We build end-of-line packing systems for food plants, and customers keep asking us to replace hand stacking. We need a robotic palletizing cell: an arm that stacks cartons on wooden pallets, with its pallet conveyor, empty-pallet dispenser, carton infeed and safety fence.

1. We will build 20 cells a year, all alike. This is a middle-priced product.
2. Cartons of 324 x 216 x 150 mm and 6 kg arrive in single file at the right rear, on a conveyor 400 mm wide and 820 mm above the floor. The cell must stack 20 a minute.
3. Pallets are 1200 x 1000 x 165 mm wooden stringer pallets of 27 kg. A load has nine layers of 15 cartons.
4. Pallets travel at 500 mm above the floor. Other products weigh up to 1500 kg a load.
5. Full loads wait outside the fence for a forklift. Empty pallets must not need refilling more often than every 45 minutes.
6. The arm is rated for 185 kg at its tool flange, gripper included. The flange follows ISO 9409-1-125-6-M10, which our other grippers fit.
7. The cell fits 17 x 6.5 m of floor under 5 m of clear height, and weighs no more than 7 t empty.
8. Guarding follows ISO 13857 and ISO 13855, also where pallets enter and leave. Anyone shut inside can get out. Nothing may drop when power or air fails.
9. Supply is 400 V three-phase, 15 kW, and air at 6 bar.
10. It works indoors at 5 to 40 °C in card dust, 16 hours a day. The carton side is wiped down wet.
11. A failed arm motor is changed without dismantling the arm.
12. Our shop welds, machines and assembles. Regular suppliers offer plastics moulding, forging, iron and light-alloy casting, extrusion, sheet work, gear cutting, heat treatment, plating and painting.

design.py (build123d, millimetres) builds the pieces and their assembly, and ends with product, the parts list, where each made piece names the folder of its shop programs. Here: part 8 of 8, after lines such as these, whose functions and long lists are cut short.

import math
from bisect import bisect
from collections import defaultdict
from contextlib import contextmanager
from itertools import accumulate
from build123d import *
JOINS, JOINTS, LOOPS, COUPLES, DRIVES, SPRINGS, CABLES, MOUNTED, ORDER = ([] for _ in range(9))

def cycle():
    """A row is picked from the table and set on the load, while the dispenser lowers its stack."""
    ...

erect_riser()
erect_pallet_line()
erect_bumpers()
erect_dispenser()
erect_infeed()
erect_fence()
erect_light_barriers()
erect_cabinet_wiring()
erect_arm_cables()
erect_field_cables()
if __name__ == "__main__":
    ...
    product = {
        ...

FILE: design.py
        # 400 V 3~: mains cable, main switch 40 A on the cabinet's wall, breakers: 6 A to the cooling unit, 2 A to the 24 V supply, 32 A to two contactors in series.
        #   Behind the contactors: the servo amplifier (waist, shoulder, crank 80 A peak; flange 20 A) with its braking resistor, and through 16 A the field cable to
        #   the six line gearmotors (1.6 A each), two infeed motors and the drum motor, each with its starter in its terminal box.
        # Earth: the mains core goes to the earth bar on the cabinet's wall; from there to amplifier, supply, door and riser, and with each motor's cable.
        # Air, 6 bar: service unit and dump valve; one hose to the dispenser's valves and rod lock, one through the arm's conduit to the head's.
        # 24 V 20 A: processor unit, stop board, four motor brakes (1 A each, from the stop board through the amplifier), valves, sensors.
        # Arm: a power and brake cable and an encoder cable to each base motor, and the battery's lead to the encoders' supply at the amplifier.
        #   The grey conduit takes the flange motor's two cables, the tool lead and the air to the wrist box; from there a spiral lead
        #   and hose go through the hollow wrist to the head's valves.
        # Stop: each of the stop board's two channels runs through one contact of the front stop button and one safe output of the processor unit,
        #   which opens for the four other stop buttons (rear door, inside, infeed, unloading place) and for the pendant's stop and enabling switch.
        #   Either drops both contactors, the brakes and the dump valve; the rod lock then holds the stack, and check valves the jaws.
        #   The outputs close only on the reset button, after the contactors' mirror contacts and the board's signal have shown each channel open.
        # Safety bus, with 24 V: reset box, light curtains with their muting arms, door locks, request box, button boxes and stop boxes, to the processor unit.
        #   The pendant has a cable of its own to that unit. An escape release opens its lock from inside, and stops the cell.
        #   The fence stands inside the arm's reach, so that unit also stops the arm at SAFE_WAIST, SAFE_ZONE and ELBOW_BEND,
        #   and holds it at a safe standstill over the pick table for as long as the exit's curtain is muted.
        # Each cable of several cores is drawn as one; off the arm it ends on its unit's case with no plug drawn
        "cables": CABLES,
        "order": ORDER,
        "show": cycle(),
        "carries": [{"on": [f"Pallet roller-{k}" for k in range(27, 35)], "newtons": 15000}],
        "stands": False,
        "mounted": MOUNTED,
        "spec": {"grams": 6000000, "volts": 400, "watts": 15000},  # the mass is an estimate for the empty cell
    }
